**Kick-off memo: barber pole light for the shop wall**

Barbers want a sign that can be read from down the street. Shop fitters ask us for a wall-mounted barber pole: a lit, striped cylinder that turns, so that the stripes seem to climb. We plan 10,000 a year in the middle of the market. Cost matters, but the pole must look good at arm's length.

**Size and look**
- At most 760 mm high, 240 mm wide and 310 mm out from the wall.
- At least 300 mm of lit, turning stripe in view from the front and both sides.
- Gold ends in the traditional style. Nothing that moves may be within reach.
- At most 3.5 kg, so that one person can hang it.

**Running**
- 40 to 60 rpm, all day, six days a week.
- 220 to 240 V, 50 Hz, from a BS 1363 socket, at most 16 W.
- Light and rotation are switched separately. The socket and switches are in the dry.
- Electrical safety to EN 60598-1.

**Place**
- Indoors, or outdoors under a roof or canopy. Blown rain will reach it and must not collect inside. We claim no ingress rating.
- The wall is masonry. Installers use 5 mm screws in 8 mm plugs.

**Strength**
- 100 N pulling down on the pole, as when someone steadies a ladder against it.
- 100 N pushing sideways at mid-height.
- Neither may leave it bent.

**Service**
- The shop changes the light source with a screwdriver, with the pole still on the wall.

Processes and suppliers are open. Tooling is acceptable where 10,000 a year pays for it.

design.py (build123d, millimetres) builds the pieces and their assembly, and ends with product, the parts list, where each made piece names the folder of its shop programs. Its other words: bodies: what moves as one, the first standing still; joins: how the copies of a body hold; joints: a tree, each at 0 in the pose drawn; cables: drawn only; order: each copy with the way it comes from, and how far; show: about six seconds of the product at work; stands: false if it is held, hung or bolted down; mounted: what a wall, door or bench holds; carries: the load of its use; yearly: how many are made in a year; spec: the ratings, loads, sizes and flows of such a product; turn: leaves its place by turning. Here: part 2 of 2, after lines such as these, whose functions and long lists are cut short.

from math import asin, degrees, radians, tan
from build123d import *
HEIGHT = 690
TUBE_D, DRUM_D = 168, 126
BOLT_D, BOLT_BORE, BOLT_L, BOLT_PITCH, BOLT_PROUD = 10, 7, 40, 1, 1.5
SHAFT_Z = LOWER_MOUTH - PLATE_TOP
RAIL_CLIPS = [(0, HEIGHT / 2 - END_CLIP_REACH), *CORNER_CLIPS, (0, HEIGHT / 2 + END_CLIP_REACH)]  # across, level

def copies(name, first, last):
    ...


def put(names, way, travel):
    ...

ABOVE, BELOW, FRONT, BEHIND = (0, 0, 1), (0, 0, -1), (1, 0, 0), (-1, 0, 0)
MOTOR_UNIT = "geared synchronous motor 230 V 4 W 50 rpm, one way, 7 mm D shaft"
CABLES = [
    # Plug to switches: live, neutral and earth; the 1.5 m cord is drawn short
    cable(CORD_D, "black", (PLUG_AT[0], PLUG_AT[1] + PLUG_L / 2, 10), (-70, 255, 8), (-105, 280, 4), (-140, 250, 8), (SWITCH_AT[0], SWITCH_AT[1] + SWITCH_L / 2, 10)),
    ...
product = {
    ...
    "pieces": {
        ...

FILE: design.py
        "Lamp sleeve": {"folder": "lamp_sleeve", "material": "acetal (POM)", "finish": "white plastic"},
        "Hollow bolt": {"bought": "threaded lamp tube M10x1 x 40", "material": "steel", "finish": "zinc steel", "grams": 10,
                        "threads": [{"male": True, "d": BOLT_D, "pitch": BOLT_PITCH, "from": (0, 0, 0), "to": (0, 0, BOLT_L)}]},

        "Motor": {"bought": MOTOR_UNIT, "material": "steel", "finish": "zinc steel", "grams": 95},
        "Motor shaft": {"bought": MOTOR_UNIT, "material": "steel", "finish": "steel", "grams": 7},
        "LED tube": {"bought": "LED tube lamp for signs T8 G13 361 mm, 360 degree beam, 24 V 8 W, fed at one end", "material": "PC", "finish": "opal white plastic", "grams": 70},
        "Lamp socket": {"bought": "G13 snap-in lamp socket", "material": "PC", "finish": "white plastic", "grams": 5},
        "Lamp connector": {"bought": "2-way plug-in terminal block 6 A", "material": "PA6", "finish": "white plastic", "grams": 7},
        "LED driver": {"bought": "LED driver 230 V to 24 V 0.5 A, potted, class II, short-circuit and heat protected", "material": "PC", "finish": "white plastic", "grams": 55},
        "Terminal block": {"bought": "4-way screw terminal block 250 V 6 A", "material": "PA6", "finish": "white plastic", "grams": 12},
        "Cord grip": {"bought": "two-screw cord clamp for 7.5 mm cord", "material": "PA6", "finish": "black plastic", "grams": 2},
        "Rail grommet": {"bought": "grommet 8 x 6 for 1.2 mm sheet", "material": "rubber EPDM", "finish": "black rubber", "grams": 0.3},
        "Cord grommet": {"bought": "grommet 10 x 7 for 4 mm wall", "material": "rubber EPDM", "finish": "black rubber", "grams": 0.4},
        "Feed grommet": {"bought": "membrane grommet 10 x 3 for 4 mm wall", "material": "rubber EPDM", "finish": "black rubber", "grams": 0.4},
        "Feed bush": {"bought": "cable sleeve 6 x 3 x 10", "material": "rubber EPDM", "finish": "black rubber", "grams": 0.3},
        "Hole plug": {"bought": "rubber plug 6.5 x 10 for 6 mm hole", "material": "rubber EPDM", "finish": "black rubber", "grams": 0.3},
        "Feed clip": {"bought": "P-clip for 3.5 mm cable", "material": "PA6", "finish": "black plastic", "grams": 0.5},
        "Rail clip": {"bought": "self-adhesive clip for 3.5 mm cable", "material": "PA6", "finish": "black plastic", "grams": 0.3},
        "Earth tag": {"bought": "M4 ring terminal", "material": "brass", "finish": "tin", "grams": 0.6},
        "Toothed washer": {"bought": "toothed lock washer DIN 6798 M4", "material": "steel", "finish": "zinc steel", "grams": 0.1},
        "Motor washer": {"bought": "toothed lock washer DIN 6798 M3", "material": "steel", "finish": "zinc steel", "grams": 0.05},
        "Lamp washer": {"bought": "toothed lock washer DIN 6798 M10", "material": "steel", "finish": "zinc steel", "grams": 1},
        "Cord switch": {"bought": "twin rocker cord switch 250 V 6 A", "material": "PC", "finish": "black plastic", "grams": 35},
        "Plug": {"bought": "3-pin earthed mains plug BS 1363, 230 V, with 3 A fuse", "material": "PVC", "finish": "black plastic", "grams": 45},
        "Earth stud": {"bought": "STUD M4x10"},
        "Earth nut": {"bought": "ISO4032 M4"},
        "Wall stud": {"bought": "STUD M8x18"},
        "Wall washer": {"bought": "ISO7089 M8", "finish": "stainless steel"},
        "Wall nut": {"bought": "ISO4032 M8", "finish": "stainless steel"},
        "Clamp screw": {"bought": "ISO7045 M3x12"},
        "Clamp nut": {"bought": "ISO4032 M3"},
        "Lamp nut": {"bought": "ISO4035 M10x1"},
        "Foot screw": {"bought": "ISO7380 M4x12", "finish": "stainless steel"},
        "Foot nut": {"bought": "ISO10511 M4", "finish": "stainless steel"},
        "Dome screw": {"bought": "ISO7045 M4x40", "finish": "stainless steel"},
        "Dome nut": {"bought": "ISO10511 M4", "finish": "stainless steel"},
        "Arm screw": {"bought": "TAPPING 3.5x13", "finish": "stainless steel"},
        "Plate screw": {"bought": "TAPPING 3.5x13"},
        "Clip screw": {"bought": "ISO7045 M3x6"},
        "Motor screw": {"bought": "ISO7045 M3x6"},
        "Driver screw": {"bought": "ISO7045 M3x6"},
        "Block screw": {"bought": "ISO7045 M3x12"},
        "Grip screw": {"bought": "ISO7045 M3x16"},
    },
    "bodies": {"frame": [], "drum": ["Motor shaft-1", "Motor bushing-1", "Drive rod-1", "Drum wheel-1", "Drum-1", "Guide wheel-1"]},
    "joins": [
        *[[back, "Wall rail-1", "weld"] for back in copies("Rail back", 1, 2)],  # a jig closes both legs on their edges for flush laser seams
        *[[cap, "Wall rail-1", "glue"] for cap in copies("Rail cap", 1, 2)],  # set in silicone
        *[[clip, "Wall rail-1", "glue"] for clip in copies("Rail clip", 1, len(RAIL_CLIPS))],
        *[[f"Wall stud-{k}", f"Wall bracket-{k}", "press"] for k in (1, 2)],
        ["Outer tube-1", "Collar-1", "glue"],  # neutral-cure silicone fills both seats
        ["Outer tube-1", "Collar-2", "glue"],
        *[[f"Dome nut-{k}", f"Collar-{(k + 1) // 2}", "press"] for k in range(1, 5)],
        ["Feed bush-1", "Collar-1", "press"],  # the cable swells it against its hole
        ["Hole plug-1", "Collar-2", "press"],  # half a millimetre oversize
        ["Lower dome-1", "Collar-1", "glue"],  # silicone closes the seam to rain; the screws carry the dome
        ["Motor bushing-1", "Motor shaft-1", "rests"],  # keyed by the flat; the drum above keeps it on
        ["Motor bushing-1", "Drive rod-1", "overmould"],
        ["Drum wheel-1", "Motor bushing-1", "rests"],  # turned by the drive rod at its pegs
        ["Drum-1", "Drum wheel-1", "glue"],  # both wheels on the bench, on one mandrel
        ["Drum-1", "Guide wheel-1", "glue"],
        ["Cross strip-1", "Motor plate-1", "weld"],  # two spot welds
        ["Lamp sleeve-1", "LED tube-1", "clamp"],
        ["Lamp socket-1", "Lamp sleeve-1", "snap"],
        ["Lamp socket-1", "LED tube-1", "press"],  # spring contacts grip the pins
        ["Earth stud-1", "Motor plate-1", "press"],
    ],
    "joints": [{"name": "turn", "type": "hinge", "on": "frame", "moves": "drum", "at": (0, 0, SHAFT_Z), "axis": ABOVE}],
    "cables": CABLES,
    "order": [
        {"put": ["Collar-1"]},
        put("Outer tube-1", ABOVE, 30),
        put("Collar-2", ABOVE, 30),
        put(copies("Dome nut", 1, 2), ABOVE, 20),
        put(copies("Dome nut", 3, 4), BELOW, 20),
        put(["Cord grommet-1", "Feed grommet-1"], FRONT, 15),
        put(["Feed bush-1", "Hole plug-1"], BEHIND, 15),
        {"group": "rail", "steps": [
            {"put": ["Wall rail-1"]},
            put(copies("Rail back", 1, 2), BEHIND, 10),
            put(copies("Rail clip", 1, len(RAIL_CLIPS)), BEHIND, 15),
            put("Rail grommet-1", FRONT, 15),
            put("Rail cap-1", BELOW, 10),
            put("Rail cap-2", ABOVE, 10),
        ]},
        put("@rail", BEHIND, 30),
        put(copies("Foot screw", 1, 4), FRONT, 15),
        put(copies("Foot nut", 1, 4) + copies("Arm screw", 1, 4), BEHIND, 25),
        {"group": "drive", "steps": [
            {"put": ["Motor plate-1"]},
            put("Cross strip-1", BELOW, 10),
            put("Earth stud-1", ABOVE, 15),
            put("Toothed washer-1", BELOW, 15),
            put("Earth tag-1", BELOW, 15),
            put("Earth nut-1", BELOW, 15),
            put(["Motor-1", "Motor shaft-1"], BELOW, 25),
            put(["Terminal block-1", "Cord grip-1", "Feed clip-1", "LED driver-1", *copies("Motor washer", 1, 2)], BELOW, 25),
            put(["Clip screw-1", *copies("Motor screw", 1, 2), *copies("Block screw", 1, 2), *copies("Grip screw", 1, 2), *copies("Driver screw", 1, 2)], BELOW, 30),
            {"group": "coupling", "steps": [{"put": ["Drive rod-1"]}, put("Motor bushing-1", FRONT, 80)]},
            put("@coupling", ABOVE, 20),
        ]},
        put("@drive", BELOW, 80),
        put(copies("Plate screw", 1, 4), BELOW, 40),
        {"group": "drum", "steps": [{"put": ["Drum wheel-1"]}, put("Drum-1", ABOVE, 20), put("Guide wheel-1", ABOVE, 20)]},
        put("@drum", ABOVE, 470),
        {"group": "lamp", "steps": [
            {"put": ["Lamp sleeve-1"]},
            put("Lamp nut-1", BELOW, 40),
            put("Hollow bolt-1", ABOVE, 40),
            put("Lamp plate-1", ABOVE, 20),
            put("Lamp washer-1", ABOVE, 20),
            put(["Lamp nut-2", "Lamp connector-1"], ABOVE, 20),
            put("Block screw-3", ABOVE, 30),
            put("Lamp socket-1", BELOW, 30),
            put("LED tube-1", BELOW, 30),
            put("Clamp screw-1", FRONT, 20),
            put("Clamp nut-1", BEHIND, 15),
        ]},
        put("@lamp", ABOVE, 440),
        put(["Feed clip-2", *copies("Plate screw", 5, 8)], ABOVE, 40),
        put("Clip screw-2", ABOVE, 40),
        put("Lower dome-1", BELOW, 30),
        put(copies("Dome screw", 1, 2), BELOW, 60),
        put("Upper dome-1", ABOVE, 30),
        put(copies("Dome screw", 3, 4), ABOVE, 60),
        put(["Cord switch-1", "Plug-1"], ABOVE, 30),
        *[{"group": f"bracket {k}", "steps": [{"put": [f"Wall bracket-{k}"]}, put(f"Wall stud-{k}", BEHIND, 20)]} for k in (1, 2)],
        *[put(f"@bracket {k}", BEHIND, 30) for k in (1, 2)],
        put(copies("Wall washer", 1, 2), FRONT, 15),
        put(copies("Wall nut", 1, 2), FRONT, 15),
    ],
    "show": [{"light": True, "seconds": 1.2}, {"move": {"turn": 1440}, "seconds": 4.8, "steady": True}],
    "stands": False,
    "mounted": copies("Wall bracket", 1, 2),  # each by the installer's two screws
    "carries": [{"on": ["Collar-1", "Collar-2"], "newtons": 100}],
    "spec": {"volts": 230, "watts": 13, "size": [None, None, HEIGHT],
             "loads": [{"on": "Outer tube-1", "newtons": 100, "way": (0, 1, 0), "at": (0, -TUBE_D / 2, HEIGHT / 2)}]},  # a hand from the side; a gale gives half
}
